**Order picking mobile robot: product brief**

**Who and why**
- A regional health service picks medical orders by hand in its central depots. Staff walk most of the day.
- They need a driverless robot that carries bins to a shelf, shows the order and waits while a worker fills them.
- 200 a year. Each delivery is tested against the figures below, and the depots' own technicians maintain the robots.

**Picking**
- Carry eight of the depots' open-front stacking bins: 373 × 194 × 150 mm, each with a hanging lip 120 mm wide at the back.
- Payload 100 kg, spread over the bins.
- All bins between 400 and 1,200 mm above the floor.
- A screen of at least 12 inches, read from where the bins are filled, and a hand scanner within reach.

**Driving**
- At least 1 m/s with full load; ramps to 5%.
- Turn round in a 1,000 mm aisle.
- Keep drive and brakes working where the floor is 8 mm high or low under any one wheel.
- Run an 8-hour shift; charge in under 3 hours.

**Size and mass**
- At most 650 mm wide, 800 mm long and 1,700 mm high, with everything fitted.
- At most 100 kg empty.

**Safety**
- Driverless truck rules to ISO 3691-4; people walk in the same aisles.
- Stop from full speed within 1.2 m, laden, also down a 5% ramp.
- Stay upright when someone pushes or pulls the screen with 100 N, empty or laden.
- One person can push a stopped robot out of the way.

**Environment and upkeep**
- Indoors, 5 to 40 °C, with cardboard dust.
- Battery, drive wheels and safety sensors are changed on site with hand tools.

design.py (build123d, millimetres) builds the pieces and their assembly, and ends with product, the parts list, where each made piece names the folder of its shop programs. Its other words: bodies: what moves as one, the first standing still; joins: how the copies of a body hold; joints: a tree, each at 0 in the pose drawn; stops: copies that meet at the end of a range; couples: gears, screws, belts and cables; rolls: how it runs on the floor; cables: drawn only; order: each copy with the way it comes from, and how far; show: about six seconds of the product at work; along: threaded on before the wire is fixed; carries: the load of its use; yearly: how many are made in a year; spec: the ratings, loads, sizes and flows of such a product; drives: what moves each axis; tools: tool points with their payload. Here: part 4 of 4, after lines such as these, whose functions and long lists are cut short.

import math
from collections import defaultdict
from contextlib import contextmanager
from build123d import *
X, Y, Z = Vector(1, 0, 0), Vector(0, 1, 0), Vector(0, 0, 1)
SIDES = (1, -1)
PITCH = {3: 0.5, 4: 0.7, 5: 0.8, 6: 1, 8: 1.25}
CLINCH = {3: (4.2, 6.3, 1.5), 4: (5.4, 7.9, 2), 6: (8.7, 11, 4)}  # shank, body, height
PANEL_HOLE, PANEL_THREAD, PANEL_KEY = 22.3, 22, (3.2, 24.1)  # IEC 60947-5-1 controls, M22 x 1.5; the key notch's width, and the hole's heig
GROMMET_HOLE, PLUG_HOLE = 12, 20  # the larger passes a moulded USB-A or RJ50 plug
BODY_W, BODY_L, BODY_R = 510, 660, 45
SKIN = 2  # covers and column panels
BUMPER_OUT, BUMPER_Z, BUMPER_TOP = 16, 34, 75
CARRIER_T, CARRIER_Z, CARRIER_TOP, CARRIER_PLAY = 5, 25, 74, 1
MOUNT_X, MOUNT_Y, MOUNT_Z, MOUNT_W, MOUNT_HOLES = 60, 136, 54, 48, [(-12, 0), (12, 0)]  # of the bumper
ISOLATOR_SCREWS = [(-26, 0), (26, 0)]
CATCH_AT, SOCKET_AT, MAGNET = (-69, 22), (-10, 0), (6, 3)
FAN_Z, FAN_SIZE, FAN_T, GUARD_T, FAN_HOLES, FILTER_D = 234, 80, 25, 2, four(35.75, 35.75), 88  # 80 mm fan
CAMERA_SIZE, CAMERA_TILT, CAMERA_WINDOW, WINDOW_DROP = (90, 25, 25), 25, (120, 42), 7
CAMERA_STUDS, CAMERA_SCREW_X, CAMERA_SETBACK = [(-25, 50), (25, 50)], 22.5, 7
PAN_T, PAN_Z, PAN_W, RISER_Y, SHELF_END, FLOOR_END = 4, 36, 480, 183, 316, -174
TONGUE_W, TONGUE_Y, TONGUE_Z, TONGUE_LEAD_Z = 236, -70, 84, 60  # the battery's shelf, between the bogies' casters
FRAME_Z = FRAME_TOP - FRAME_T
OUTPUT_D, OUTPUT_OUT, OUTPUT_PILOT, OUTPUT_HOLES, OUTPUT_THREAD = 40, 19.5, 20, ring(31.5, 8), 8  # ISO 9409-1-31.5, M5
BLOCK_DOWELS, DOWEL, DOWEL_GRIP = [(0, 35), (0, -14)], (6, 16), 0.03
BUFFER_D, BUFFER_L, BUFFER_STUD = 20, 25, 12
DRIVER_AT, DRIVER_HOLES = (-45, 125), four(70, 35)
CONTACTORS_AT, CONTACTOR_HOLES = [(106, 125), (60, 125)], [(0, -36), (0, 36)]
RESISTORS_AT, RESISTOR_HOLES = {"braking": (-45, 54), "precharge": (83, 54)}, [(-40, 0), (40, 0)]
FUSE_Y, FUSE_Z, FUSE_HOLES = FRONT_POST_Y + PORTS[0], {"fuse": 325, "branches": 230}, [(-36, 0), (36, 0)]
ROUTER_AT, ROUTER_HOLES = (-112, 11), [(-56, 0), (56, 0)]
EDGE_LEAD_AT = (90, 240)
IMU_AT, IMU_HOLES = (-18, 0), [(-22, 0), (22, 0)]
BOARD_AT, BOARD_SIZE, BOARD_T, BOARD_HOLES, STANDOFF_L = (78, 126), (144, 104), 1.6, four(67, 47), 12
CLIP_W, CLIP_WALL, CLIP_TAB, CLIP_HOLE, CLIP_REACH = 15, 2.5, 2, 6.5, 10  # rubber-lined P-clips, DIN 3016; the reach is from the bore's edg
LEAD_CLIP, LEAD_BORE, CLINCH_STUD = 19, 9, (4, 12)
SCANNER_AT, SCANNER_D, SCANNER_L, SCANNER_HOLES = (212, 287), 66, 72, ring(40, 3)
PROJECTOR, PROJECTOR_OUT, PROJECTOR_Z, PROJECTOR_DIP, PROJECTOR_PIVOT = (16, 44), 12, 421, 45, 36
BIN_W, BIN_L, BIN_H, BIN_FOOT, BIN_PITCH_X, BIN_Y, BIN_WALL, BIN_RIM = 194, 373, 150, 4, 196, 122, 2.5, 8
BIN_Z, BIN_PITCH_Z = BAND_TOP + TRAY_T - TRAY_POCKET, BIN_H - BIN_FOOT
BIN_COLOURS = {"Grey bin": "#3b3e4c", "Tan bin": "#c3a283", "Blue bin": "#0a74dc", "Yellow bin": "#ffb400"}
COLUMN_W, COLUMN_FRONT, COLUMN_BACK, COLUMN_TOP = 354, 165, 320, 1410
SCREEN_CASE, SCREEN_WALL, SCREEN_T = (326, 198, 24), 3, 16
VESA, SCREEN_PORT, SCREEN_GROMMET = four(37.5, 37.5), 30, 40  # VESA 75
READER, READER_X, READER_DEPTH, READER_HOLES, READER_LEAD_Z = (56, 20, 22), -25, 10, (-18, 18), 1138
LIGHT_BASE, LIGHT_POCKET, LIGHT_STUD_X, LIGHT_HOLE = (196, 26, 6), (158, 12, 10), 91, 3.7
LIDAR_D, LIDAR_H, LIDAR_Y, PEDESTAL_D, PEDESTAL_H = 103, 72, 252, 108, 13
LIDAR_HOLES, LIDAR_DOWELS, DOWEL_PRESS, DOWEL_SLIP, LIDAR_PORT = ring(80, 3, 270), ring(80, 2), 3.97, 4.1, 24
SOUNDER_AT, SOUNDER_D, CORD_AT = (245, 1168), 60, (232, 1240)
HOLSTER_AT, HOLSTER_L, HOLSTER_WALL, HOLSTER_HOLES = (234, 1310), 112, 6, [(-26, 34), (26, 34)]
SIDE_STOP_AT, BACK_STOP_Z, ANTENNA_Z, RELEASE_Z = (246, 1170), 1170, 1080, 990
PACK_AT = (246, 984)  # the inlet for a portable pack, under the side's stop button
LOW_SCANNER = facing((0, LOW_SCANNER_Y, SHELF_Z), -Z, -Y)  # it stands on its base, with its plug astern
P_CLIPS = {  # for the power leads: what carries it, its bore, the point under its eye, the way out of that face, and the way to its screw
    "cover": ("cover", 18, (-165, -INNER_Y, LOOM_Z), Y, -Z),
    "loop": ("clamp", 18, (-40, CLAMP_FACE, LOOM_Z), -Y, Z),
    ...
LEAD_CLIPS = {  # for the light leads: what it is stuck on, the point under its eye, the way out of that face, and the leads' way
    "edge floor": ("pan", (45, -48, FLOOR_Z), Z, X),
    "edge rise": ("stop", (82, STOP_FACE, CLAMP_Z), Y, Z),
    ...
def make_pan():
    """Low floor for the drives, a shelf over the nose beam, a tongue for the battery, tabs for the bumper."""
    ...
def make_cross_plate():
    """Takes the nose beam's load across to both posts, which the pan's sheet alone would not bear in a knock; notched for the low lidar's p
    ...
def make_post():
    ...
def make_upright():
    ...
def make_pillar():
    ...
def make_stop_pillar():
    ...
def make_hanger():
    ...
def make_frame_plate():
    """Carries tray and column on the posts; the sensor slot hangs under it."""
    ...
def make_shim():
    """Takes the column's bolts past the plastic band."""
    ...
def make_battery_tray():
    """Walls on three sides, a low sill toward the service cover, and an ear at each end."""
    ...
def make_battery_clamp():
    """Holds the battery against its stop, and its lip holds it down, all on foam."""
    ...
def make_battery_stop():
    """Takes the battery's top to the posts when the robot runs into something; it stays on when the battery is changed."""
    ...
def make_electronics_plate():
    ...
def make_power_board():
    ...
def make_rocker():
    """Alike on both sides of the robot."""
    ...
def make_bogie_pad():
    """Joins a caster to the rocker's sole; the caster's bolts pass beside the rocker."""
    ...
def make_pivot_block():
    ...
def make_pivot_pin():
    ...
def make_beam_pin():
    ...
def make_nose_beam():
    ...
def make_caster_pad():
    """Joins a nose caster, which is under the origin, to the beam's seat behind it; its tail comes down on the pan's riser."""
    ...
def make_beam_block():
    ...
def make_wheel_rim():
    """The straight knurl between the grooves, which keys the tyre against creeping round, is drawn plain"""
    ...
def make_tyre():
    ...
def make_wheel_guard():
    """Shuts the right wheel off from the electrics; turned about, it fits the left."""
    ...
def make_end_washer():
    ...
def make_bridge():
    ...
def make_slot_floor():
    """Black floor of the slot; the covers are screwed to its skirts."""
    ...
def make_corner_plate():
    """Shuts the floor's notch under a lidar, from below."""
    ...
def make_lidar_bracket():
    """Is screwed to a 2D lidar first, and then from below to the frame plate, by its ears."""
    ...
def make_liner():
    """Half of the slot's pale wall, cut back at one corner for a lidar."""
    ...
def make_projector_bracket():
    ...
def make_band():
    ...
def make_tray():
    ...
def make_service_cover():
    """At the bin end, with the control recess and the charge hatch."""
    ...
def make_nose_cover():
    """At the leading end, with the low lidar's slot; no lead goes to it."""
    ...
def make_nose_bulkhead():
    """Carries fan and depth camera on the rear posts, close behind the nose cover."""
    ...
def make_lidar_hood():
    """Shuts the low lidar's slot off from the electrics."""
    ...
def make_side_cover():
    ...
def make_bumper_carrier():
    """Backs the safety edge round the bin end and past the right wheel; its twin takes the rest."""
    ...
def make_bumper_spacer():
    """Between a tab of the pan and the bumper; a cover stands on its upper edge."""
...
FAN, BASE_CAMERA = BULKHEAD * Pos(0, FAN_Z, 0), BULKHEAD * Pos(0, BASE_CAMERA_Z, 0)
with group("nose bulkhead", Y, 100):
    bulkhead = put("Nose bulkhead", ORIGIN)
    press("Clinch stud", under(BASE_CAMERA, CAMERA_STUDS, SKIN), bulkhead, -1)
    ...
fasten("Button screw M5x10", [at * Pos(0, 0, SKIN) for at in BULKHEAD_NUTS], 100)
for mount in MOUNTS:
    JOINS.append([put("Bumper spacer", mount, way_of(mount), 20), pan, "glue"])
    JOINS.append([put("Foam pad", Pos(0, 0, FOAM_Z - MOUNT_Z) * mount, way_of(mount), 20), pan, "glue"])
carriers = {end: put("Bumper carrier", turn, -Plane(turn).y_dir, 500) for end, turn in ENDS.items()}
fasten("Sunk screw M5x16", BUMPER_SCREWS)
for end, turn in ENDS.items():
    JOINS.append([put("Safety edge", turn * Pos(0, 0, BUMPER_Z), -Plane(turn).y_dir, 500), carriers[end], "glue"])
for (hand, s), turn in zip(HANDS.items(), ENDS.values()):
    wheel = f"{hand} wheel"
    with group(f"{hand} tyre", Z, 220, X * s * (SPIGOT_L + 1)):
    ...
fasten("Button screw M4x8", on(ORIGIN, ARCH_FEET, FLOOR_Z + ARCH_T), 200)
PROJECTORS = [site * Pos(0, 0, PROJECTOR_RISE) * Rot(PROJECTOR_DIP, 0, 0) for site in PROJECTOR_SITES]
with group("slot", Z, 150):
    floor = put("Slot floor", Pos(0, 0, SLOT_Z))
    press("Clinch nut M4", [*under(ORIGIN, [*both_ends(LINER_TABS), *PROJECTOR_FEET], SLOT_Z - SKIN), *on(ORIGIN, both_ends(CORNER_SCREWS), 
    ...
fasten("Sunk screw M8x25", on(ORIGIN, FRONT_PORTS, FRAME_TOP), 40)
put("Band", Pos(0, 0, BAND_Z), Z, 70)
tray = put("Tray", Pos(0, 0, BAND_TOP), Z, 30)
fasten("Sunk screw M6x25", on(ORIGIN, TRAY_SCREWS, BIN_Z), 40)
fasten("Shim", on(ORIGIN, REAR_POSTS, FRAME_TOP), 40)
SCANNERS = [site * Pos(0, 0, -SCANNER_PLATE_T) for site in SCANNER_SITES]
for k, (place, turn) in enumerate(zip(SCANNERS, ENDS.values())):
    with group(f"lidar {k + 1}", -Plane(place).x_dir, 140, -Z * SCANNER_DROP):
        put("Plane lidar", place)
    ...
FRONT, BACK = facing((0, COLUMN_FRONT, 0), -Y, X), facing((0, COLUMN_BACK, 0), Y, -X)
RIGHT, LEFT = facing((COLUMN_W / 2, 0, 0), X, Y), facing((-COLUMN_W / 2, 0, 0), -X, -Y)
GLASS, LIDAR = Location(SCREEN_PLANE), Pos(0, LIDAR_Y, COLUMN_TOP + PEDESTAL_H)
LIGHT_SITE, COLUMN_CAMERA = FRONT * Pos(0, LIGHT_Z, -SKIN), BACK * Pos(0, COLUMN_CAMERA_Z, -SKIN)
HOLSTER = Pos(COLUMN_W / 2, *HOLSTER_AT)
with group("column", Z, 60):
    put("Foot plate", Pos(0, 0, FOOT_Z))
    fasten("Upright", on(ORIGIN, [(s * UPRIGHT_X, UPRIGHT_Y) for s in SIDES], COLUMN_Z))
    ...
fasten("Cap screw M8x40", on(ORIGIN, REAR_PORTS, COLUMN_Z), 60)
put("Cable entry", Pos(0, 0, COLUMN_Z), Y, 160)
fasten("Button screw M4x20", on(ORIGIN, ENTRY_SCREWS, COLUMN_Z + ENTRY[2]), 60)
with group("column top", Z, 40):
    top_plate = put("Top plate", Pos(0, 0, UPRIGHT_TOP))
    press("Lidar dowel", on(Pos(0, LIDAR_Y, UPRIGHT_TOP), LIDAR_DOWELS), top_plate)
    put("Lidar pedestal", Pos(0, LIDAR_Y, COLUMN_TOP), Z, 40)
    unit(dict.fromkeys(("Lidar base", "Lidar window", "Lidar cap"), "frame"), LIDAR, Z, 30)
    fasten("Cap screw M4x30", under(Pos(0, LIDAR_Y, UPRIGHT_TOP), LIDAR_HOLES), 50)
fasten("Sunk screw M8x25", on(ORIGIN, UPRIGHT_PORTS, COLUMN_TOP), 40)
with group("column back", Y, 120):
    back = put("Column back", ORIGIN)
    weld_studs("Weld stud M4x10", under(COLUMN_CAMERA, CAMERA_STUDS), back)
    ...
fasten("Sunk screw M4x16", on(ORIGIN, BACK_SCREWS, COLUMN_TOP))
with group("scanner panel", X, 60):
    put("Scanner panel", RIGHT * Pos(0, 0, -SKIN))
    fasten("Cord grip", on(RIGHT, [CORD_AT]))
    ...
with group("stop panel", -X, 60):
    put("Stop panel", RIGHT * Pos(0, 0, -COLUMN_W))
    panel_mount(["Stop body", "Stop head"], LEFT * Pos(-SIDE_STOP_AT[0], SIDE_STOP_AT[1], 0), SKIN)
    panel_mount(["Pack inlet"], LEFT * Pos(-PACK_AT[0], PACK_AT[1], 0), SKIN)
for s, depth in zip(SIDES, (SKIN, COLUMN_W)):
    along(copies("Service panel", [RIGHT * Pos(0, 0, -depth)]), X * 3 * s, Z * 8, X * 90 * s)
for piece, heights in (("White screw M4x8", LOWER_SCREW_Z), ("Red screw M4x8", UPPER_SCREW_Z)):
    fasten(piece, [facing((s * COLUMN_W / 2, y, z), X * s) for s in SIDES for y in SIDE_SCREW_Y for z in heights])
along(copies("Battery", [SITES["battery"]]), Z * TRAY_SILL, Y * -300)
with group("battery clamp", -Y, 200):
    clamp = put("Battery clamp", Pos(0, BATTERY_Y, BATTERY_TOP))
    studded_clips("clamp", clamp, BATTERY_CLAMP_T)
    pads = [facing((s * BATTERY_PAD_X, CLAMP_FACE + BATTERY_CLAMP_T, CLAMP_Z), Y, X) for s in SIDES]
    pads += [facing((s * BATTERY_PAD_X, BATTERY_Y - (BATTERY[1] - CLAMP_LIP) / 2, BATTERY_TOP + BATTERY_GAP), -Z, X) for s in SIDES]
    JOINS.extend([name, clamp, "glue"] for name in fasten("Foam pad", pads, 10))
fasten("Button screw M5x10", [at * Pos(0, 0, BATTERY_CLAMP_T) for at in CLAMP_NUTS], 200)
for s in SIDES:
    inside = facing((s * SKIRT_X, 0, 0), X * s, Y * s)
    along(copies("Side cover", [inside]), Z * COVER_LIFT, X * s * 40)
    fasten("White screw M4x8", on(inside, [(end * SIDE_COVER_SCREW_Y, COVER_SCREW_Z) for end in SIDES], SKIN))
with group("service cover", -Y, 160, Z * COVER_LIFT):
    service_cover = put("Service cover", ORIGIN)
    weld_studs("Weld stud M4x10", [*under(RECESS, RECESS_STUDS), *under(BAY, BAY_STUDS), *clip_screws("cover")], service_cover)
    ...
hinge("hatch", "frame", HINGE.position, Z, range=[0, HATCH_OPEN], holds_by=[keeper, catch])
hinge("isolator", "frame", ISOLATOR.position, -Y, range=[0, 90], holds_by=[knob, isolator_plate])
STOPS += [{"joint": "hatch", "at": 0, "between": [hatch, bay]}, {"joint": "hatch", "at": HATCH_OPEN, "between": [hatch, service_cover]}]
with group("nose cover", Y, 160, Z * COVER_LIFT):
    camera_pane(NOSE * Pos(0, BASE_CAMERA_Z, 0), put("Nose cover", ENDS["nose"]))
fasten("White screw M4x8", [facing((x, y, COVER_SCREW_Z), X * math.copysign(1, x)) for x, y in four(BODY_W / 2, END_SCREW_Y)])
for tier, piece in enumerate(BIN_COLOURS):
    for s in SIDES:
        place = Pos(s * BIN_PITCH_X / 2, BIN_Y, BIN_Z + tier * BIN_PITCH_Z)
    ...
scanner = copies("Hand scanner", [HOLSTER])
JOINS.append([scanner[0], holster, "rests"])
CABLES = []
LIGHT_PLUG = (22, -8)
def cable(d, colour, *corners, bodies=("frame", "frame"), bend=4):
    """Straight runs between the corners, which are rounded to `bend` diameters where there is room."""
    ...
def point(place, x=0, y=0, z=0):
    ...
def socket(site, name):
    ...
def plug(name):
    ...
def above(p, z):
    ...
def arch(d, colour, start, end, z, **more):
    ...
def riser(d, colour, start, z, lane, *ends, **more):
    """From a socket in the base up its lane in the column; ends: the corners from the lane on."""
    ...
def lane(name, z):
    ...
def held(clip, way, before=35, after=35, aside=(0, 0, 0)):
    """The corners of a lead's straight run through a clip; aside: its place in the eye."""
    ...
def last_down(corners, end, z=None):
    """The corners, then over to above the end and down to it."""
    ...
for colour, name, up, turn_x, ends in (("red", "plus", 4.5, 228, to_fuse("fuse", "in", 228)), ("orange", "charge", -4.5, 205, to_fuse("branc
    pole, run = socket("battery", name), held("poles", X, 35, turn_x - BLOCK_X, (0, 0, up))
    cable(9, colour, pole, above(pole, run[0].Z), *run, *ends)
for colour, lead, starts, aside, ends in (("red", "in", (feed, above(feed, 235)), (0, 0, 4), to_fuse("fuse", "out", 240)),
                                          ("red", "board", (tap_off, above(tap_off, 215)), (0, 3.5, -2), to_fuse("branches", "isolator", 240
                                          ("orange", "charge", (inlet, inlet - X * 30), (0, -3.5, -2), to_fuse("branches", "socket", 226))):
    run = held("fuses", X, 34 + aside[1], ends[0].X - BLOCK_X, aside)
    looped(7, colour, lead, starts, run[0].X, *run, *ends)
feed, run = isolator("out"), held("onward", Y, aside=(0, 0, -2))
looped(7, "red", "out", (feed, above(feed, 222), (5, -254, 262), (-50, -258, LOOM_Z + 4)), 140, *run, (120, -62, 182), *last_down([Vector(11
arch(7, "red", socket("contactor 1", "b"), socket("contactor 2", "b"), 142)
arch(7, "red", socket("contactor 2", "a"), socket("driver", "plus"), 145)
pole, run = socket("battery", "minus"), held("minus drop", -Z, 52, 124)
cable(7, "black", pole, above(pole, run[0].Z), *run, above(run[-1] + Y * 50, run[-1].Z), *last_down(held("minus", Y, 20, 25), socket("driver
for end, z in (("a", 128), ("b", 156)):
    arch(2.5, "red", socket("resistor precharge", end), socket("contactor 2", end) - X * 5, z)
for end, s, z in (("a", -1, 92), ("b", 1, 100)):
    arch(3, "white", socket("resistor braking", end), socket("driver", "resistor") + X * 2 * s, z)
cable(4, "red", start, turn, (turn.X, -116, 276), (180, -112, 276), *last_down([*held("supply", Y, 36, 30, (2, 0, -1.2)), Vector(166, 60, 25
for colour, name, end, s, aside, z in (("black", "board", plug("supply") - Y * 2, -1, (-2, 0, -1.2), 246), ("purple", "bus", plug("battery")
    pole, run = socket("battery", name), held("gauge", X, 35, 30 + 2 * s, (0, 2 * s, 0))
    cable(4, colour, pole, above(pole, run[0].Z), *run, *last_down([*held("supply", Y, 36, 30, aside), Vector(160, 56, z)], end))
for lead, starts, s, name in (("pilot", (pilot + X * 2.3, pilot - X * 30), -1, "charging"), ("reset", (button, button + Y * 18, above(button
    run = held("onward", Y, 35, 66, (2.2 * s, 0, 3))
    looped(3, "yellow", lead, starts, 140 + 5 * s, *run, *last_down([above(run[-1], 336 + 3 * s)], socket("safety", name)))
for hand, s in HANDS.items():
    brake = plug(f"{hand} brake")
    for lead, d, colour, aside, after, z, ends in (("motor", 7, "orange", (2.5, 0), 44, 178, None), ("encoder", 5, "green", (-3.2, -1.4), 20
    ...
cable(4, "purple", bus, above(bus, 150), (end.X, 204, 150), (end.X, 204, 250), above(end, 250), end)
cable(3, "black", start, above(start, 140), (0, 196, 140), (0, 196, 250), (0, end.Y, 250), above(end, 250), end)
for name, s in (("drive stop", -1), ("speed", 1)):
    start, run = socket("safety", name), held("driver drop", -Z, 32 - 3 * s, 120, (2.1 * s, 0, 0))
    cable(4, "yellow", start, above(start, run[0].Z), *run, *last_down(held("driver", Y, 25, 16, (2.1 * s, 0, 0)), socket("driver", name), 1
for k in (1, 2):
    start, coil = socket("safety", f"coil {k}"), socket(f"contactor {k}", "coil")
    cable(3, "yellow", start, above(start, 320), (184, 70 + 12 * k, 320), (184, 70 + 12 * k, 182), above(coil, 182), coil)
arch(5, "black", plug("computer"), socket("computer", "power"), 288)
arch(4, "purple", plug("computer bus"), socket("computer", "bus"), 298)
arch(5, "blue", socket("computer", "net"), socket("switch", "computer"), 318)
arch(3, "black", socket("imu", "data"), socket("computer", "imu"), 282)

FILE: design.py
arch(4, "black", plug("switch"), socket("switch", "power"), 308)
arch(4, "black", plug("safety"), socket("safety", "power"), 326)
arch(5, "blue", socket("safety", "net"), socket("switch", "safety"), 331)
arch(5, "blue", socket("router", "net"), socket("switch", "router"), 316)

# Bumper, nose and slot
nose, service = (point(ENDS[end], 0, -BODY_L / 2 - CARRIER_PLAY - CARRIER_T, MOUNT_Z) for end in ("nose", "service"))
hole, low = Vector(*EDGE_LEAD_AT), point(LOW_SCANNER, SCANNER_PLUG[0], 0, SCANNER_PLUG[1])
for name, d, starts, aside, z in (("nose edge", 4, (nose, (0, 300, MOUNT_Z), above(hole, MOUNT_Z), above(hole, 122)), 2.5, 358), ("low lidar", 5, (low, low - Y * 32, (96, low.Y - 32, low.Z)), -2, 352)):
    rise = [*held("nose foot", Z, 25, 25, (0, aside, 0)), *held("nose head", Z, 25, z - LEAD_CLIPS["nose head"][1][2], (0, aside, 0))]
    cable(d, "yellow", *starts, *last_down(rise, socket("safety", name)))
run, rise = held("edge floor", X, 22, 37), held("edge rise", Z, 30, 24)
cable(4, "yellow", service, (0, -300, MOUNT_Z), (0, TONGUE_Y - 30, TONGUE_LEAD_Z), (0, run[0].Y, TONGUE_LEAD_Z), *run, *last_down(rise, socket("safety", "service edge")))
for end, place, run in zip(("nose", "service"), SCANNERS, ([*held("nose lidar", -Z, 30, 28), Vector(146, 170, 332)], held("service lidar", Y, 80, 30))):
    start, drop = (point(place, SCANNER_PLUG[0] + out, 0, SCANNER_PLUG[1]) for out in (0, 34))
    cable(5, "yellow", start, drop, *last_down(run, socket("safety", f"{end} lidar")))
OVERHEAD = {  # the projectors' leads, under the frame plate
    1: [*held("projector 1", Y, 70, 30), *held("projectors", Y, 40, 14, (0, 0, 2))],
    2: held("projectors", Y, 40, 14, (2, 0, -1)),
    3: [Vector(88, 250, FRAME_Z - 8), *held("projector 3", -Y, 30, 14)],
    4: [*held("projector 4", X, 100, 30), *held("projectors", Y, 40, 14, (-2, 0, -1))],
}
for k, projector in enumerate(PROJECTORS, 1):
    tail = PROJECTOR[1] - PROJECTOR_PIVOT
    cable(2.5, "black", point(projector, 0, tail), point(projector, 0, tail + 10), *last_down(OVERHEAD[k], plug(f"projector {k}")))
lead = point(FAN, -FAN_SIZE / 2, 20, 5 - FAN_T)
cable(3, "black", lead, *last_down([lead + X * 36], plug("fan")))
back = BASE_CAMERA * Location(CAMERA_BACK)
cable(4, "black", point(back), point(back, z=-25), *last_down(held("camera", -Y, 24, 45), socket("computer", "base camera")))

# Column
back = COLUMN_CAMERA * Location(CAMERA_BACK)
riser(4, "black", socket("computer", "column camera"), 306, "camera", lane("camera", 1325), point(back, z=-25), point(back))
sounder = point(RIGHT, *SOUNDER_AT, -24)
riser(3, "black", socket("computer", "sounder"), 300, "sounder", lane("sounder", sounder.Z), sounder - X * 40, sounder)
outlet, grip = point(RIGHT, *CORD_AT), point(HOLSTER, *GRIP_END)
riser(4, "black", socket("computer", "scanner"), 294, "scanner", lane("scanner", outlet.Z), outlet, outlet + X * 22, (202, 272, 1170), (202, 272, 945), (grip.X + 6, grip.Y, 945), grip, bend=10)
tail = point(reader, 0, -READER[1] / 2, READER[2] / 2)
knee = tail - SCREEN_PLANE.z_dir * ((tail.Z - READER_LEAD_Z) / SCREEN_PLANE.z_dir.Z)
riser(4, "black", socket("computer", "reader"), 288, "reader", lane("reader", READER_LEAD_Z), (READER_X, COLUMN_FRONT + 25, READER_LEAD_Z), knee, tail)
for name, start, x in (("video", socket("computer", "screen"), -7), ("screen", plug("screen"), 7)):
    riser(5, "black", start, 286, name, lane(name, point(GLASS, z=-138).Z), point(GLASS, x, 0, -100), point(GLASS, x, 0, -SCREEN_T))
antenna, coax = point(BACK, 0, ANTENNA_Z, -18), socket("router", "antenna")
riser(4, "black", coax, 330, "antenna", lane("antenna", ANTENNA_Z), antenna)
riser(5, "grey", plug("release"), 262, "release", lane("release", RELEASE_Z), point(BACK, 0, RELEASE_Z, -56), point(BACK, 0, RELEASE_Z, -26))
cable(3, "grey", *(point(LEFT, -PACK_AT[0], PACK_AT[1], depth) for depth in (-26, -60)), *(point(BACK, 0, PACK_AT[1], depth) for depth in (-46, -26)))
light = point(LIGHT_SITE, *LIGHT_PLUG, -LIGHT_BASE[2] - BOARD_T)
riser(3, "black", plug("light"), 272, "light", lane("light", light.Z), light)
riser(5, "blue", socket("switch", "lidar"), 324, "lidar", lane("lidar", 1270), point(LIDAR, z=-90), point(LIDAR, z=-8))
for name, place, z in (("side stop", LEFT * Pos(-SIDE_STOP_AT[0], SIDE_STOP_AT[1], 0), 332), ("back stop", BACK * Pos(0, BACK_STOP_Z, 0), 340)):
    riser(4, "yellow", socket("safety", name), z, name, lane(name, point(place).Z), point(place, z=-62), point(place, z=-36))


def placed(piece, shape):
    return [place * shape for place in PLACES[piece]]


if __name__ == "__main__":
    stacking_bin = make_bin()
    assembly = Compound(children=[
        *placed("Pan", make_pan()),  # Pan
        *placed("Caster pad", make_caster_pad()),  # Caster pad
        *placed("Post", make_post()),  # Post
        *placed("Upright", make_upright()),  # Upright
        *placed("Pillar", make_pillar()),  # Pillar
        *placed("Stop pillar", make_stop_pillar()),  # Stop pillar
        *placed("Hanger", make_hanger()),  # Hanger
        *placed("Frame plate", make_frame_plate()),  # Frame plate
        *placed("Shim", make_shim()),  # Shim
        *placed("Battery tray", make_battery_tray()),  # Battery tray
        *placed("Battery clamp", make_battery_clamp()),  # Battery clamp
        *placed("Battery stop", make_battery_stop()),  # Battery stop
        *placed("Electronics plate", make_electronics_plate()),  # Electronics plate
        *placed("Power board", make_power_board()),  # Power board
        *placed("Rocker", make_rocker()),  # Rocker
        *placed("Bogie pad", make_bogie_pad()),  # Bogie pad
        *placed("Pivot block", make_pivot_block()),  # Pivot block
        *placed("Pivot pin", make_pivot_pin()),  # Pivot pin
        *placed("Wheel rim", make_wheel_rim()),  # Wheel rim
        *placed("Tyre", make_tyre()),  # Tyre
        *placed("Wheel guard", make_wheel_guard()),  # Wheel guard
        *placed("End washer", make_end_washer()),  # End washer
        *placed("Bridge", make_bridge()),  # Bridge
        *placed("Slot floor", make_slot_floor()),  # Slot floor
        *placed("Corner plate", make_corner_plate()),  # Corner plate
        *placed("Lidar bracket", make_lidar_bracket()),  # Lidar bracket
        *placed("Liner", make_liner()),  # Liner
        *placed("Projector bracket", make_projector_bracket()),  # Projector bracket
        *placed("Band", make_band()),  # Band
        *placed("Tray", make_tray()),  # Tray
        *placed("Service cover", make_service_cover()),  # Service cover
        *placed("Nose cover", make_nose_cover()),  # Nose cover
        *placed("Nose bulkhead", make_nose_bulkhead()),  # Nose bulkhead
        *placed("Lidar hood", make_lidar_hood()),  # Lidar hood
        *placed("Side cover", make_side_cover()),  # Side cover
        *placed("Bumper carrier", make_bumper_carrier()),  # Bumper carrier
        *placed("Bumper spacer", make_bumper_spacer()),  # Bumper spacer
        *placed("Control recess", make_control_recess()),  # Control recess
        *placed("Charge bay", make_charge_bay()),  # Charge bay
        *placed("Hatch", make_hatch()),  # Hatch
        *placed("Camera bracket", make_camera_bracket()),  # Camera bracket
        *placed("Foot plate", make_foot_plate()),  # Foot plate
        *placed("Top plate", make_top_plate()),  # Top plate
        *placed("Lidar pedestal", make_lidar_pedestal()),  # Lidar pedestal
        *placed("Column front", make_column_front()),  # Column front
        *placed("Column back", make_column_back()),  # Column back
        *placed("Scanner panel", make_scanner_panel()),  # Scanner panel
        *placed("Stop panel", make_stop_panel()),  # Stop panel
        *placed("Service panel", make_service_panel()),  # Service panel
        *placed("Bin rail", make_bin_rail()),  # Bin rail
        *placed("Screen bracket", make_screen_bracket()),  # Screen bracket
        *placed("Screen housing", make_screen_housing()),  # Screen housing
        *placed("Diffuser", make_diffuser()),  # Diffuser
        *placed("Light board", make_light_board()),  # Light board
        *placed("Holster", make_holster()),  # Holster
        *placed("Camera pane", make_camera_pane()),  # Camera pane
        *placed("Nose beam", make_nose_beam()),  # Nose beam
        *placed("Beam block", make_beam_block()),  # Beam block
        *placed("Beam pin", make_beam_pin()),  # Beam pin
        *placed("Cross plate", make_cross_plate()),  # Cross plate
        *placed("Reducer housing", make_reducer_housing()),  # Reducer housing
        *placed("Reducer output", make_reducer_output()),  # Reducer output
        *placed("Motor stator", make_motor_stator()),  # Motor stator
        *placed("Motor rotor", make_motor_rotor()),  # Motor rotor
        *placed("Motor brake", make_motor_brake()),  # Motor brake
        *placed("Motor encoder", make_motor_encoder()),  # Motor encoder
        *placed("Caster plate", make_caster_plate()),  # Caster plate
        *placed("Caster fork", make_caster_fork()),  # Caster fork
        *placed("Caster wheel", make_caster_wheel()),  # Caster wheel
        *placed("Bush", make_bush()),  # Bush
        *placed("Beam bush", make_beam_bush()),  # Beam bush
        *placed("Buffer", make_buffer()),  # Buffer
        *placed("Battery", make_battery()),  # Battery
        *placed("Main fuse", cased("fuse", FUSE_HOLES, 5)),  # Main fuse
        *placed("Branch fuses", cased("branches", FUSE_HOLES, 5)),  # Branch fuses
        *placed("Contactor", cased("contactor", CONTACTOR_HOLES)),  # Contactor
        *placed("Precharge resistor", cased("resistor", RESISTOR_HOLES)),  # Precharge resistor
        *placed("Braking resistor", cased("resistor", RESISTOR_HOLES)),  # Braking resistor
        *placed("Motor driver", cased("driver", DRIVER_HOLES)),  # Motor driver
        *placed("Router", cased("router", ROUTER_HOLES)),  # Router
        *placed("Computer", make_computer()),  # Computer
        *placed("Inertial sensor", cased("imu", IMU_HOLES)),  # Inertial sensor
        *placed("Safety controller", rail_unit("safety")),  # Safety controller
        *placed("Ethernet switch", rail_unit("switch")),  # Ethernet switch
        *placed("DIN rail", make_din_rail()),  # DIN rail
        *placed("Static strap", make_static_strap()),  # Static strap
        *placed("Fan", make_fan()),  # Fan
        *placed("Fan guard", make_fan_guard()),  # Fan guard
        *placed("Filter pad", make_filter_pad()),  # Filter pad
        *placed("Depth camera", make_depth_camera()),  # Depth camera
        *placed("Plane lidar", make_plane_lidar()),  # Plane lidar
        *placed("Projector", make_projector()),  # Projector
        *placed("Lidar base", make_lidar_base()),  # Lidar base
        *placed("Lidar window", make_lidar_window()),  # Lidar window
        *placed("Lidar cap", make_lidar_cap()),  # Lidar cap
        *placed("Touchscreen", make_touchscreen()),  # Touchscreen
        *placed("Screen glass", make_screen_glass()),  # Screen glass
        *placed("Code reader", make_code_reader()),  # Code reader
        *placed("Hand scanner", make_hand_scanner()),  # Hand scanner
        *placed("Stop body", make_stop_body()),  # Stop body
        *placed("Stop head", make_stop_head()),  # Stop head
        *placed("Power button", make_power_button()),  # Power button
        *placed("Brake release", make_brake_release()),  # Brake release
        *placed("Pack inlet", make_pack_inlet()),  # Pack inlet
        *placed("Charge socket", make_charge_socket()),  # Charge socket
        *placed("Antenna", make_antenna()),  # Antenna
        *placed("Sounder", make_sounder()),  # Sounder
        *placed("Isolator plate", make_isolator_plate()),  # Isolator plate
        *placed("Isolator hasp", make_isolator_hasp()),  # Isolator hasp
        *placed("Isolator knob", make_isolator_knob()),  # Isolator knob
        *placed("Isolator block", make_isolator_block()),  # Isolator block
        *placed("Isolator rotor", make_isolator_rotor()),  # Isolator rotor
        *placed("Panel nut", make_panel_nut()),  # Panel nut
        *placed("Safety edge", make_safety_edge()),  # Safety edge
        *placed("T nut", make_t_nut()),  # T nut
        *placed("Grommet 2", grommet(SKIN, PLUG_HOLE, 4, split=True)),  # Grommet 2
        *placed("Grommet 4", grommet(PAN_T)),  # Grommet 4
        *placed("Screen grommet", grommet(SKIN, SCREEN_GROMMET, 32)),  # Screen grommet
        *placed("Cord grip", grommet(SKIN, PLUG_HOLE, 4, split=True)),  # Cord grip
        *placed("Cable entry", make_cable_entry()),  # Cable entry
        *placed("P clip 7", p_clip(7)),  # P clip 7
        *placed("P clip 9", p_clip(9)),  # P clip 9
        *placed("P clip 12", p_clip(12)),  # P clip 12
        *placed("P clip 15", p_clip(15)),  # P clip 15
        *placed("P clip 18", p_clip(18)),  # P clip 18
        *placed("Lead clip", make_lead_clip()),  # Lead clip
        *placed("Foam pad", make_foam_pad()),  # Foam pad
        *placed("Hinge pin", make_hinge_pin()),  # Hinge pin
        *placed("Label card", make_label_card()),  # Label card
        *placed("Weld stud M3x15", weld_stud(3, 15)),  # Weld stud M3x15
        *placed("Weld stud M4x10", weld_stud(4, 10)),  # Weld stud M4x10
        *placed("Flange nut M4", flange_nut(4)),  # Flange nut M4
        *placed("Grey bin", stacking_bin),  # Grey bin
        *placed("Tan bin", stacking_bin),  # Tan bin
        *placed("Blue bin", stacking_bin),  # Blue bin
        *placed("Yellow bin", stacking_bin),  # Yellow bin
        *placed("Cap screw M4x16", cap_screw(4, 16)),  # Cap screw M4x16
        *placed("Cap screw M4x30", cap_screw(4, 30)),  # Cap screw M4x30
        *placed("Cap screw M5x20", cap_screw(5, 20)),  # Cap screw M5x20
        *placed("Cap screw M8x30", cap_screw(8, 30)),  # Cap screw M8x30
        *placed("Cap screw M8x40", cap_screw(8, 40)),  # Cap screw M8x40
        *placed("Cap screw M8x100", cap_screw(8, 100)),  # Cap screw M8x100
        *placed("Button screw M3x6", button_screw(3, 6)),  # Button screw M3x6

        *placed("Button screw M4x6", button_screw(4, 6)),  # Button screw M4x6
        *placed("Button screw M4x8", button_screw(4, 8)),  # Button screw M4x8
        *placed("Button screw M4x10", button_screw(4, 10)),  # Button screw M4x10
        *placed("Button screw M4x16", button_screw(4, 16)),  # Button screw M4x16
        *placed("Button screw M4x20", button_screw(4, 20)),  # Button screw M4x20
        *placed("Button screw M4x35", button_screw(4, 35)),  # Button screw M4x35
        *placed("Button screw M5x10", button_screw(5, 10)),  # Button screw M5x10
        *placed("Button screw M5x12", button_screw(5, 12)),  # Button screw M5x12
        *placed("Button screw M6x12", button_screw(6, 12)),  # Button screw M6x12
        *placed("Button screw M6x16", button_screw(6, 16)),  # Button screw M6x16
        *placed("White screw M4x8", button_screw(4, 8)),  # White screw M4x8
        *placed("Red screw M4x8", button_screw(4, 8)),  # Red screw M4x8
        *placed("Sunk screw M3x8", sunk_screw(3, 8)),  # Sunk screw M3x8
        *placed("Sunk screw M4x12", sunk_screw(4, 12)),  # Sunk screw M4x12
        *placed("Sunk screw M4x16", sunk_screw(4, 16)),  # Sunk screw M4x16
        *placed("Sunk screw M5x16", sunk_screw(5, 16)),  # Sunk screw M5x16
        *placed("Sunk screw M6x16", sunk_screw(6, 16)),  # Sunk screw M6x16
        *placed("Sunk screw M6x25", sunk_screw(6, 25)),  # Sunk screw M6x25
        *placed("Sunk screw M8x25", sunk_screw(8, 25)),  # Sunk screw M8x25
        *placed("Bolt M8x30", hex_bolt(8, 30)),  # Bolt M8x30
        *placed("Lock nut M3", nut(3)),  # Lock nut M3
        *placed("Lock nut M4", nut(4)),  # Lock nut M4
        *placed("Lock nut M6", nut(6)),  # Lock nut M6
        *placed("Lock nut M8", nut(8)),  # Lock nut M8
        *placed("Nut M6", nut(6, locking=False)),  # Nut M6
        *placed("Clinch nut M4", clinch_nut(4)),  # Clinch nut M4
        *placed("Clinch nut M6", clinch_nut(6)),  # Clinch nut M6
        *placed("Clinch stud", sleeve(CLINCH_STUD[0], 0, CLINCH_STUD[1])),  # Clinch stud
        *placed("Standoff", sleeve(CLINCH[3][0], 3, STANDOFF_L)),  # Standoff
        *placed("Lidar dowel", sleeve(4, 0, 24)),  # Lidar dowel
        *placed("Block dowel", sleeve(DOWEL[0], 0, DOWEL[1])),  # Block dowel
        *placed("Magnet", sleeve(MAGNET[0], 0, MAGNET[1])),  # Magnet
    ])

AL_SHEET, AL_BAR, STEEL, SHEET_STEEL = "aluminium 5052-H32", "aluminium 6061-T6", "mild steel S235", "steel DC01"
WHITE, BLACK, RED, BLACK_PLASTIC, ALUMINIUM, ZINC = "#ececee paint", "#17171b paint", "#a03438 paint", "#1b1b1f plastic", "aluminium", "zinc steel"
GEARMOTOR = "servo gearmotor 24 V 200 W 3000 rpm with 25:1 planetary wheel reducer (2 kN radial), 1.3 N m spring brake for emergency stops, and safety encoder"
CASTER = "swivel castor 75 mm, 80 kg, with ball races"
LIDAR_UNIT, SCREEN_UNIT = "3D lidar, 16 lines, PoE 8 W", "13.3 inch open-frame touchscreen 12 V 8 W"
STOP_UNIT = "22 mm emergency stop switch, two break contacts"
HANDLE_UNIT, BLOCK_UNIT = "rotary isolator switch handle with detents and 6 mm square shaft", "isolator switch block 63 A DC for a 6 mm square shaft"


def made(name, material, finish):
    return {name: {"folder": name.lower().replace(" ", "_"), "material": material, "finish": finish}}


def bought(name, finish, grams, **more):
    return {"bought": name, "finish": finish, "grams": grams, **more}


def thread(d, start, end, male=False):
    return {"male": male, "d": d, "pitch": PITCH.get(d, 1.5), "from": list(start), "to": list(end)}


def tapped(d, points, start, end):
    return [thread(d, (*p, start), (*p, end)) for p in points]


BARREL = [thread(PANEL_THREAD, (0, 0, 0), (0, 0, -BARREL_L), True)]
PAYLOAD_KG = 100

product = {
    "name": "Order picking mobile robot",
    "yearly": 200,
    "pieces": {
        **made("Pan", STEEL, BLACK),
        **made("Caster pad", AL_BAR, ALUMINIUM),
        **made("Post", "aluminium 6063-T6", ALUMINIUM),
        **made("Upright", "aluminium 6063-T6", ALUMINIUM),
        **made("Pillar", AL_BAR, ALUMINIUM),
        **made("Stop pillar", AL_BAR, ALUMINIUM),
        **made("Hanger", AL_BAR, ALUMINIUM),
        **made("Frame plate", AL_BAR, ALUMINIUM),
        **made("Shim", AL_SHEET, ALUMINIUM),
        **made("Battery tray", SHEET_STEEL, BLACK),
        **made("Battery clamp", STEEL, BLACK),
        **made("Battery stop", STEEL, BLACK),
        **made("Electronics plate", AL_SHEET, ALUMINIUM),
        **made("Power board", "FR4", "green plastic"),
        **made("Rocker", AL_BAR, ALUMINIUM),
        **made("Bogie pad", AL_BAR, ALUMINIUM),
        **made("Pivot block", AL_BAR, ALUMINIUM),
        **made("Pivot pin", "alloy steel 42CrMo4", "blackened steel"),
        **made("Wheel rim", AL_BAR, ALUMINIUM),
        **made("Tyre", "rubber NBR", "#55585c rubber"),
        **made("Wheel guard", AL_SHEET, ALUMINIUM),
        **made("End washer", STEEL, ZINC),
        **made("Bridge", STEEL, ZINC),
        **made("Slot floor", AL_SHEET, BLACK),
        **made("Corner plate", AL_SHEET, BLACK),
        **made("Lidar bracket", AL_SHEET, ALUMINIUM),
        **made("Liner", AL_SHEET, "#b4b4b8 paint"),
        **made("Projector bracket", AL_SHEET, BLACK),
        **made("Band", "ABS", "#ececee plastic"),
        **made("Tray", "HDPE", BLACK_PLASTIC),
        **made("Service cover", AL_SHEET, WHITE),
        **made("Nose cover", AL_SHEET, WHITE),
        **made("Nose bulkhead", AL_SHEET, BLACK),
        **made("Lidar hood", AL_SHEET, BLACK),
        **made("Side cover", AL_SHEET, WHITE),
        **made("Bumper carrier", AL_SHEET, BLACK),
        **made("Bumper spacer", AL_SHEET, ALUMINIUM),
        **made("Control recess", AL_SHEET, WHITE),
        **made("Charge bay", "PC-ABS V0", BLACK_PLASTIC),
        **made("Hatch", "PA12", WHITE),
        **made("Camera bracket", AL_SHEET, BLACK),
        **made("Foot plate", AL_BAR, BLACK),
        **made("Top plate", AL_BAR, "#4a4b50 paint"),
        **made("Lidar pedestal", AL_BAR, BLACK),
        **made("Column front", AL_SHEET, BLACK),
        **made("Column back", AL_SHEET, BLACK),
        **made("Scanner panel", AL_SHEET, RED),
        **made("Stop panel", AL_SHEET, RED),
        **made("Service panel", AL_SHEET, WHITE),
        **made("Bin rail", SHEET_STEEL, BLACK),
        **made("Screen bracket", AL_SHEET, BLACK),
        **made("Screen housing", "PC-ABS", BLACK_PLASTIC),
        **made("Diffuser", "acrylic", "#3ee6a4 plastic"),
        **made("Light board", "FR4", "white plastic"),
        **made("Holster", "PA12", BLACK_PLASTIC),
        **made("Camera pane", "acrylic", "clear"),
        **made("Nose beam", AL_BAR, ALUMINIUM),
        **made("Beam block", AL_BAR, ALUMINIUM),
        **made("Beam pin", "alloy steel 42CrMo4", "blackened steel"),
        **made("Cross plate", AL_BAR, ALUMINIUM),
        "Reducer housing": bought(GEARMOTOR, ALUMINIUM, 750, material="steel"),
        "Reducer output": bought(GEARMOTOR, "steel", 550, material="steel", threads=tapped(5, OUTPUT_HOLES, OUTPUT_OUT, OUTPUT_OUT - OUTPUT_THREAD)),
        "Motor stator": bought(GEARMOTOR, BLACK, 750, material="aluminium"),
        "Motor rotor": bought(GEARMOTOR, "steel", 300, material="steel"),
        "Motor brake": bought(GEARMOTOR, "steel", 340, material="steel"),
        "Motor encoder": bought(GEARMOTOR, BLACK_PLASTIC, 60),
        "Caster plate": bought(CASTER, ZINC, 290, material="steel"),
        "Caster fork": bought(CASTER, ZINC, 220, material="steel"),
        "Caster wheel": bought(CASTER, "#55585c rubber", 170),
        "Bush": bought("flanged sintered bronze bush 16 x 20 x 16", "bronze", 17, material="sintered bronze"),
        "Beam bush": bought("flanged sintered bronze bush 20 x 24 x 20", "bronze", 22, material="sintered bronze"),
        "Buffer": bought("rubber buffer 20 x 25 with M6 stud", "black rubber", 16, material="rubber", threads=[thread(6, (0, 0, 0), (0, 0, -BUFFER_STUD), True)]),
        "Battery": bought("LiFePO4 battery 25.6 V 50 Ah with BMS protection, thermistor, CAN gauge, charge port and standby outlet", "#2f8fa8 plastic", 13000),
        "Main fuse": bought("fuse holder with 60 A 58 V fuse", BLACK_PLASTIC, 80),
        "Branch fuses": bought("two-way fuse holder with 10 A and 30 A 58 V blade fuses", BLACK_PLASTIC, 50),
        "Contactor": bought("DC contactor 80 A, coil 24 V 3 W, with mirror contact", BLACK_PLASTIC, 260),
        "Precharge resistor": bought("aluminium-housed resistor 10 ohm 100 W", ALUMINIUM, 110, material="aluminium"),
        "Braking resistor": bought("aluminium-housed resistor 2.2 ohm 100 W", ALUMINIUM, 110, material="aluminium"),
        "Motor driver": bought("two-channel servo driver 24 V, 15 A rated and 30 A peak a channel, CANopen, with logic supply, STO, SS1 and braking chopper", BLACK, 450, material="aluminium"),
        "Router": bought("Wi-Fi and LTE router, PoE 5 W", "#3c3f45 paint", 280, material="aluminium"),
        "Computer": bought("fanless navigation computer 24 V 30 W", ALUMINIUM, 1200, material="aluminium"),
        "Inertial sensor": bought("inertial sensor, USB 5 V 0.3 W", "#d9731a paint", 25),
        "Safety controller": bought("two-channel safety controller with speed monitor for two encoders, 24 V 5 W", "yellow plastic", 460),
        "Ethernet switch": bought("PoE Ethernet switch 24 V 2 W", "#3c3f45 paint", 260),
        "DIN rail": bought("top-hat rail 35 x 7.5 x 130", ZINC, 45, material="steel"),
        "Static strap": bought("conductive rubber earthing strap", "black rubber", 4, material="rubber"),
        "Fan": bought("axial fan 80 x 25, 12 V 1.5 W", BLACK_PLASTIC, 80),
        "Fan guard": bought("finger guard for an 80 mm fan", BLACK_PLASTIC, 12),
        "Filter pad": bought("open-cell foam filter pad 88 x 8, on peel-off adhesive dots", "black rubber", 2, material="foam"),
        "Depth camera": bought("stereo depth camera, USB 5 V 2 W", "#2a2b30 paint", 75, material="aluminium", threads=tapped(3, [(s * CAMERA_SCREW_X, 0) for s in SIDES], -CAMERA_SIZE[2], 6 - CAMERA_SIZE[2])),
        "Plane lidar": bought("2D safety lidar, 270 degrees, 24 V 3 W", BLACK_PLASTIC, 250, material="aluminium", threads=tapped(4, SCANNER_HOLES, 0, -9)),
        "Projector": bought("red line laser module, class 2, 5 V 0.3 W", "#ff3c78 paint", 25, material="aluminium", threads=[thread(4, (PROJECTOR[0] / 2, 0, 0), (0, 0, 0))]),
        "Lidar base": bought(LIDAR_UNIT, "#8d909c paint", 380, material="aluminium", threads=tapped(4, LIDAR_HOLES, 0, 10)),
        "Lidar window": bought(LIDAR_UNIT, "#131b2c plastic", 330),
        "Lidar cap": bought(LIDAR_UNIT, "#a9abb8 paint", 120, material="aluminium"),
        "Touchscreen": bought(SCREEN_UNIT, BLACK_PLASTIC, 850, material="steel", threads=tapped(4, VESA, -SCREEN_T, 9 - SCREEN_T)),
        "Screen glass": bought(SCREEN_UNIT, "#a9dcff plastic", 180, material="glass"),
        "Code reader": bought("fixed barcode reader, USB 5 V 1 W", "#55565a paint", 45, material="aluminium", threads=tapped(3, [(x, 0) for x in READER_HOLES], 0, 7)),
        "Hand scanner": bought("corded barcode scanner, USB 5 V 1 W", "#26272b plastic", 150),
        "Stop body": bought(STOP_UNIT, "yellow plastic", 35, threads=BARREL),
        "Stop head": bought(STOP_UNIT, "red plastic", 12),
        "Power button": bought("22 mm push button 24 V, lit", "stainless steel", 30, material="stainless steel", threads=BARREL),
        "Brake release": bought("22 mm push button with guard ring, three poles, 30 V 3 A", "yellow plastic", 30, threads=BARREL),
        "Pack inlet": bought("22 mm two-pole panel socket 30 V 3 A", BLACK_PLASTIC, 20, threads=BARREL),
        "Charge socket": bought("22 mm charge socket 30 V 25 A", BLACK_PLASTIC, 25, threads=BARREL),
        "Antenna": bought("Wi-Fi and LTE puck antenna", BLACK_PLASTIC, 90, threads=BARREL),
        "Sounder": bought("panel speaker 60 mm, USB 5 V 1 W", "#e2d9c6 plastic", 45, threads=BARREL),
        "Isolator plate": bought(HANDLE_UNIT, "#f5b916 plastic", 35, threads=tapped(4, ISOLATOR_SCREWS, 0, ISOLATOR_THREAD)),
        "Isolator hasp": bought(HANDLE_UNIT, "blackened steel", 2, material="steel"),
        "Isolator knob": bought(HANDLE_UNIT, "#d8341c plastic", 25),
        "Isolator block": bought(BLOCK_UNIT, "grey plastic", 150),
        "Isolator rotor": bought(BLOCK_UNIT, "grey plastic", 30),
        "Panel nut": bought("panel nut M22 x 1.5", ZINC, 7, material="brass", threads=[thread(PANEL_THREAD, (0, 0, 0), (0, 0, 5))]),
        "Safety edge": bought("self-adhesive safety edge 41 x 10, EPDM, with 8.2 kilohm end resistor", "#2c2c32 rubber", 340, material="rubber EPDM"),
        "T nut": bought("T-slot nut M5 with spring ball, for an 8 mm slot", ZINC, 9, material="steel", threads=tapped(5, CENTRE, -0.8, -8.2)),
        "Grommet 2": bought("split rubber grommet 4 x 20 for 2 mm sheet", "black rubber", 2, material="rubber"),
        "Grommet 4": bought("rubber grommet 6 x 12 for 4 mm sheet", "black rubber", 1, material="rubber"),
        "Screen grommet": bought("rubber grommet 32 x 40 for 2 mm sheet", "black rubber", 4, material="rubber"),
        "Cord grip": bought("split strain relief grommet for a 4 mm cord in a 20 mm hole", "black rubber", 2, material="rubber"),
        "Cable entry": bought("split cable entry plate with strain relief for 12 leads", BLACK_PLASTIC, 110, material="PA6"),
        **{f"P clip {bore}": bought(f"rubber-lined P-clip DIN 3016, {bore} x {CLIP_W}", ZINC, round(5 + bore / 2), material="steel") for _, bore, *_ in P_CLIPS.values()},
        "Lead clip": bought("self-adhesive latching clip 19 x 19 for leads to 9 mm", "white plastic", 1.5, material="PA6"),
        "Foam pad": bought("self-adhesive foam pad 24 x 10 x 3", "black rubber", 0.1, material="foam"),
        "Hinge pin": bought("hinge pin 4 x 100 with head and knurl", "stainless steel", 10, material="stainless steel"),
        "Label card": bought("label card 94 x 36", "#e9e7f5 plastic", 2, material="PET"),
        "Weld stud M3x15": bought("aluminium weld stud ISO 13918 PT M3 x 15", ALUMINIUM, 0.4, material="aluminium 5052-H32", threads=[thread(3, (0, 0, 1), (0, 0, 15), True)]),
        "Weld stud M4x10": bought("aluminium weld stud ISO 13918 PT M4 x 10", ALUMINIUM, 0.4, material="aluminium 5052-H32", threads=[thread(4, (0, 0, 1), (0, 0, 10), True)]),
        "Flange nut M4": bought("serrated flange nut M4", ZINC, 1.2, material="steel", threads=tapped(4, CENTRE, 0, FLANGE_NUT[4][1])),
        **{name: bought("stacking bin 373 x 194 x 150", f"{colour} plastic", 570, material="PP") for name, colour in BIN_COLOURS.items()},
        "Cap screw M4x16": {"bought": "ISO4762 M4x16"},
        "Cap screw M4x30": {"bought": "ISO4762 M4x30"},
        "Cap screw M5x20": {"bought": "ISO4762 M5x20"},
        "Cap screw M8x30": {"bought": "ISO4762 M8x30"},
        "Cap screw M8x40": {"bought": "ISO4762 M8x40"},
        "Cap screw M8x100": {"bought": "ISO4762 M8x100"},
        "Button screw M3x6": {"bought": "ISO7380 M3x6", "finish": "blackened steel"},
        "Button screw M4x6": {"bought": "ISO7380 M4x6", "finish": "blackened steel"},
        "Button screw M4x8": {"bought": "ISO7380 M4x8", "finish": "blackened steel"},
        "Button screw M4x10": {"bought": "ISO7380 M4x10", "finish": "blackened steel"},
        "Button screw M4x16": {"bought": "ISO7380 M4x16", "finish": "blackened steel"},
        "Button screw M4x20": {"bought": "ISO7380 M4x20", "finish": "blackened steel"},
        "Button screw M4x35": {"bought": "ISO7380 M4x35", "finish": "blackened steel"},
        "Button screw M5x10": {"bought": "ISO7380 M5x10", "finish": "blackened steel"},
        "Button screw M5x12": {"bought": "ISO7380 M5x12", "finish": "blackened steel"},
        "Button screw M6x12": {"bought": "ISO7380 M6x12", "finish": "blackened steel"},
        "Button screw M6x16": {"bought": "ISO7380 M6x16", "finish": "blackened steel"},
        "White screw M4x8": {"bought": "ISO7380 M4x8", "finish": WHITE},
        "Red screw M4x8": {"bought": "ISO7380 M4x8", "finish": RED},
        "Sunk screw M3x8": {"bought": "ISO10642 M3x8", "finish": "blackened steel"},
        "Sunk screw M4x12": {"bought": "ISO10642 M4x12", "finish": "blackened steel"},
        "Sunk screw M4x16": {"bought": "ISO10642 M4x16", "finish": "blackened steel"},
        "Sunk screw M5x16": {"bought": "ISO10642 M5x16", "finish": "blackened steel"},
        "Sunk screw M6x16": {"bought": "ISO10642 M6x16", "finish": "blackened steel"},
        "Sunk screw M6x25": {"bought": "ISO10642 M6x25", "finish": "blackened steel"},
        "Sunk screw M8x25": {"bought": "ISO10642 M8x25", "finish": "blackened steel"},
        "Bolt M8x30": {"bought": "ISO4017 M8x30"},
        "Lock nut M3": {"bought": "ISO10511 M3"},
        "Lock nut M4": {"bought": "ISO10511 M4"},
        "Lock nut M6": {"bought": "ISO7040 M6"},
        "Lock nut M8": {"bought": "ISO7040 M8"},
        "Nut M6": {"bought": "ISO4032 M6"},
        "Clinch nut M4": {"bought": "CLINCH M4"},
        "Clinch nut M6": {"bought": "CLINCH M6"},
        "Clinch stud": {"bought": "STUD M4x12"},
        "Standoff": {"bought": "STANDOFF M3x12"},
        "Lidar dowel": {"bought": "ISO2338 4x24"},
        "Block dowel": {"bought": "ISO2338 6x16"},
        "Magnet": {"bought": "MAGNET 6x3"},
    },
    "bodies": dict(BODIES),
    "joins": JOINS,
    "joints": JOINTS,
    "stops": STOPS,
    "couples": COUPLES,
    "drives": DRIVES,
    "rolls": {"along": [0, 1, 0], "wheels": [*TYRES, *([f"{name} wheel", wheel] for name, wheel in CASTERS.items())]},
    # The payload lies in the eight bins, which stand on the tray
    "tools": [{"on": tray, "at": [0, BIN_Y - BIN_L / 2, BIN_Z + 2 * BIN_PITCH_Z], "payload_kg": PAYLOAD_KG}],
    "carries": [{"on": [tray], "newtons": round(9.81 * PAYLOAD_KG)}],
    "cables": CABLES,
    "order": ORDER,
    "show": [
        {"move": {"roll": 500}, "seconds": 1.5},
        {"light": True, "seconds": 0.7},
        {"move": {"roll": 900}, "seconds": 1.3},
        {"move": {"roll": 845, **dict.fromkeys(CASTERS, 180)}, "seconds": 1.1},
        {"move": {"hatch": 90, "isolator": 90}, "seconds": 1},
        {"move": {"hatch": 0, "isolator": 0}, "seconds": 0.7},
    ],
    "spec": {
        "size": [BODY_W / 2 + BUMPER_OUT + COLUMN_W / 2 + HOLSTER_L, BODY_L + 2 * BUMPER_OUT, COLUMN_TOP + PEDESTAL_H + LIDAR_H],
        "grams": 80000,
        "volts": 25.6,
        "watts": 132,  # the mean over a shift
        "run_hours": 8,
    },
}
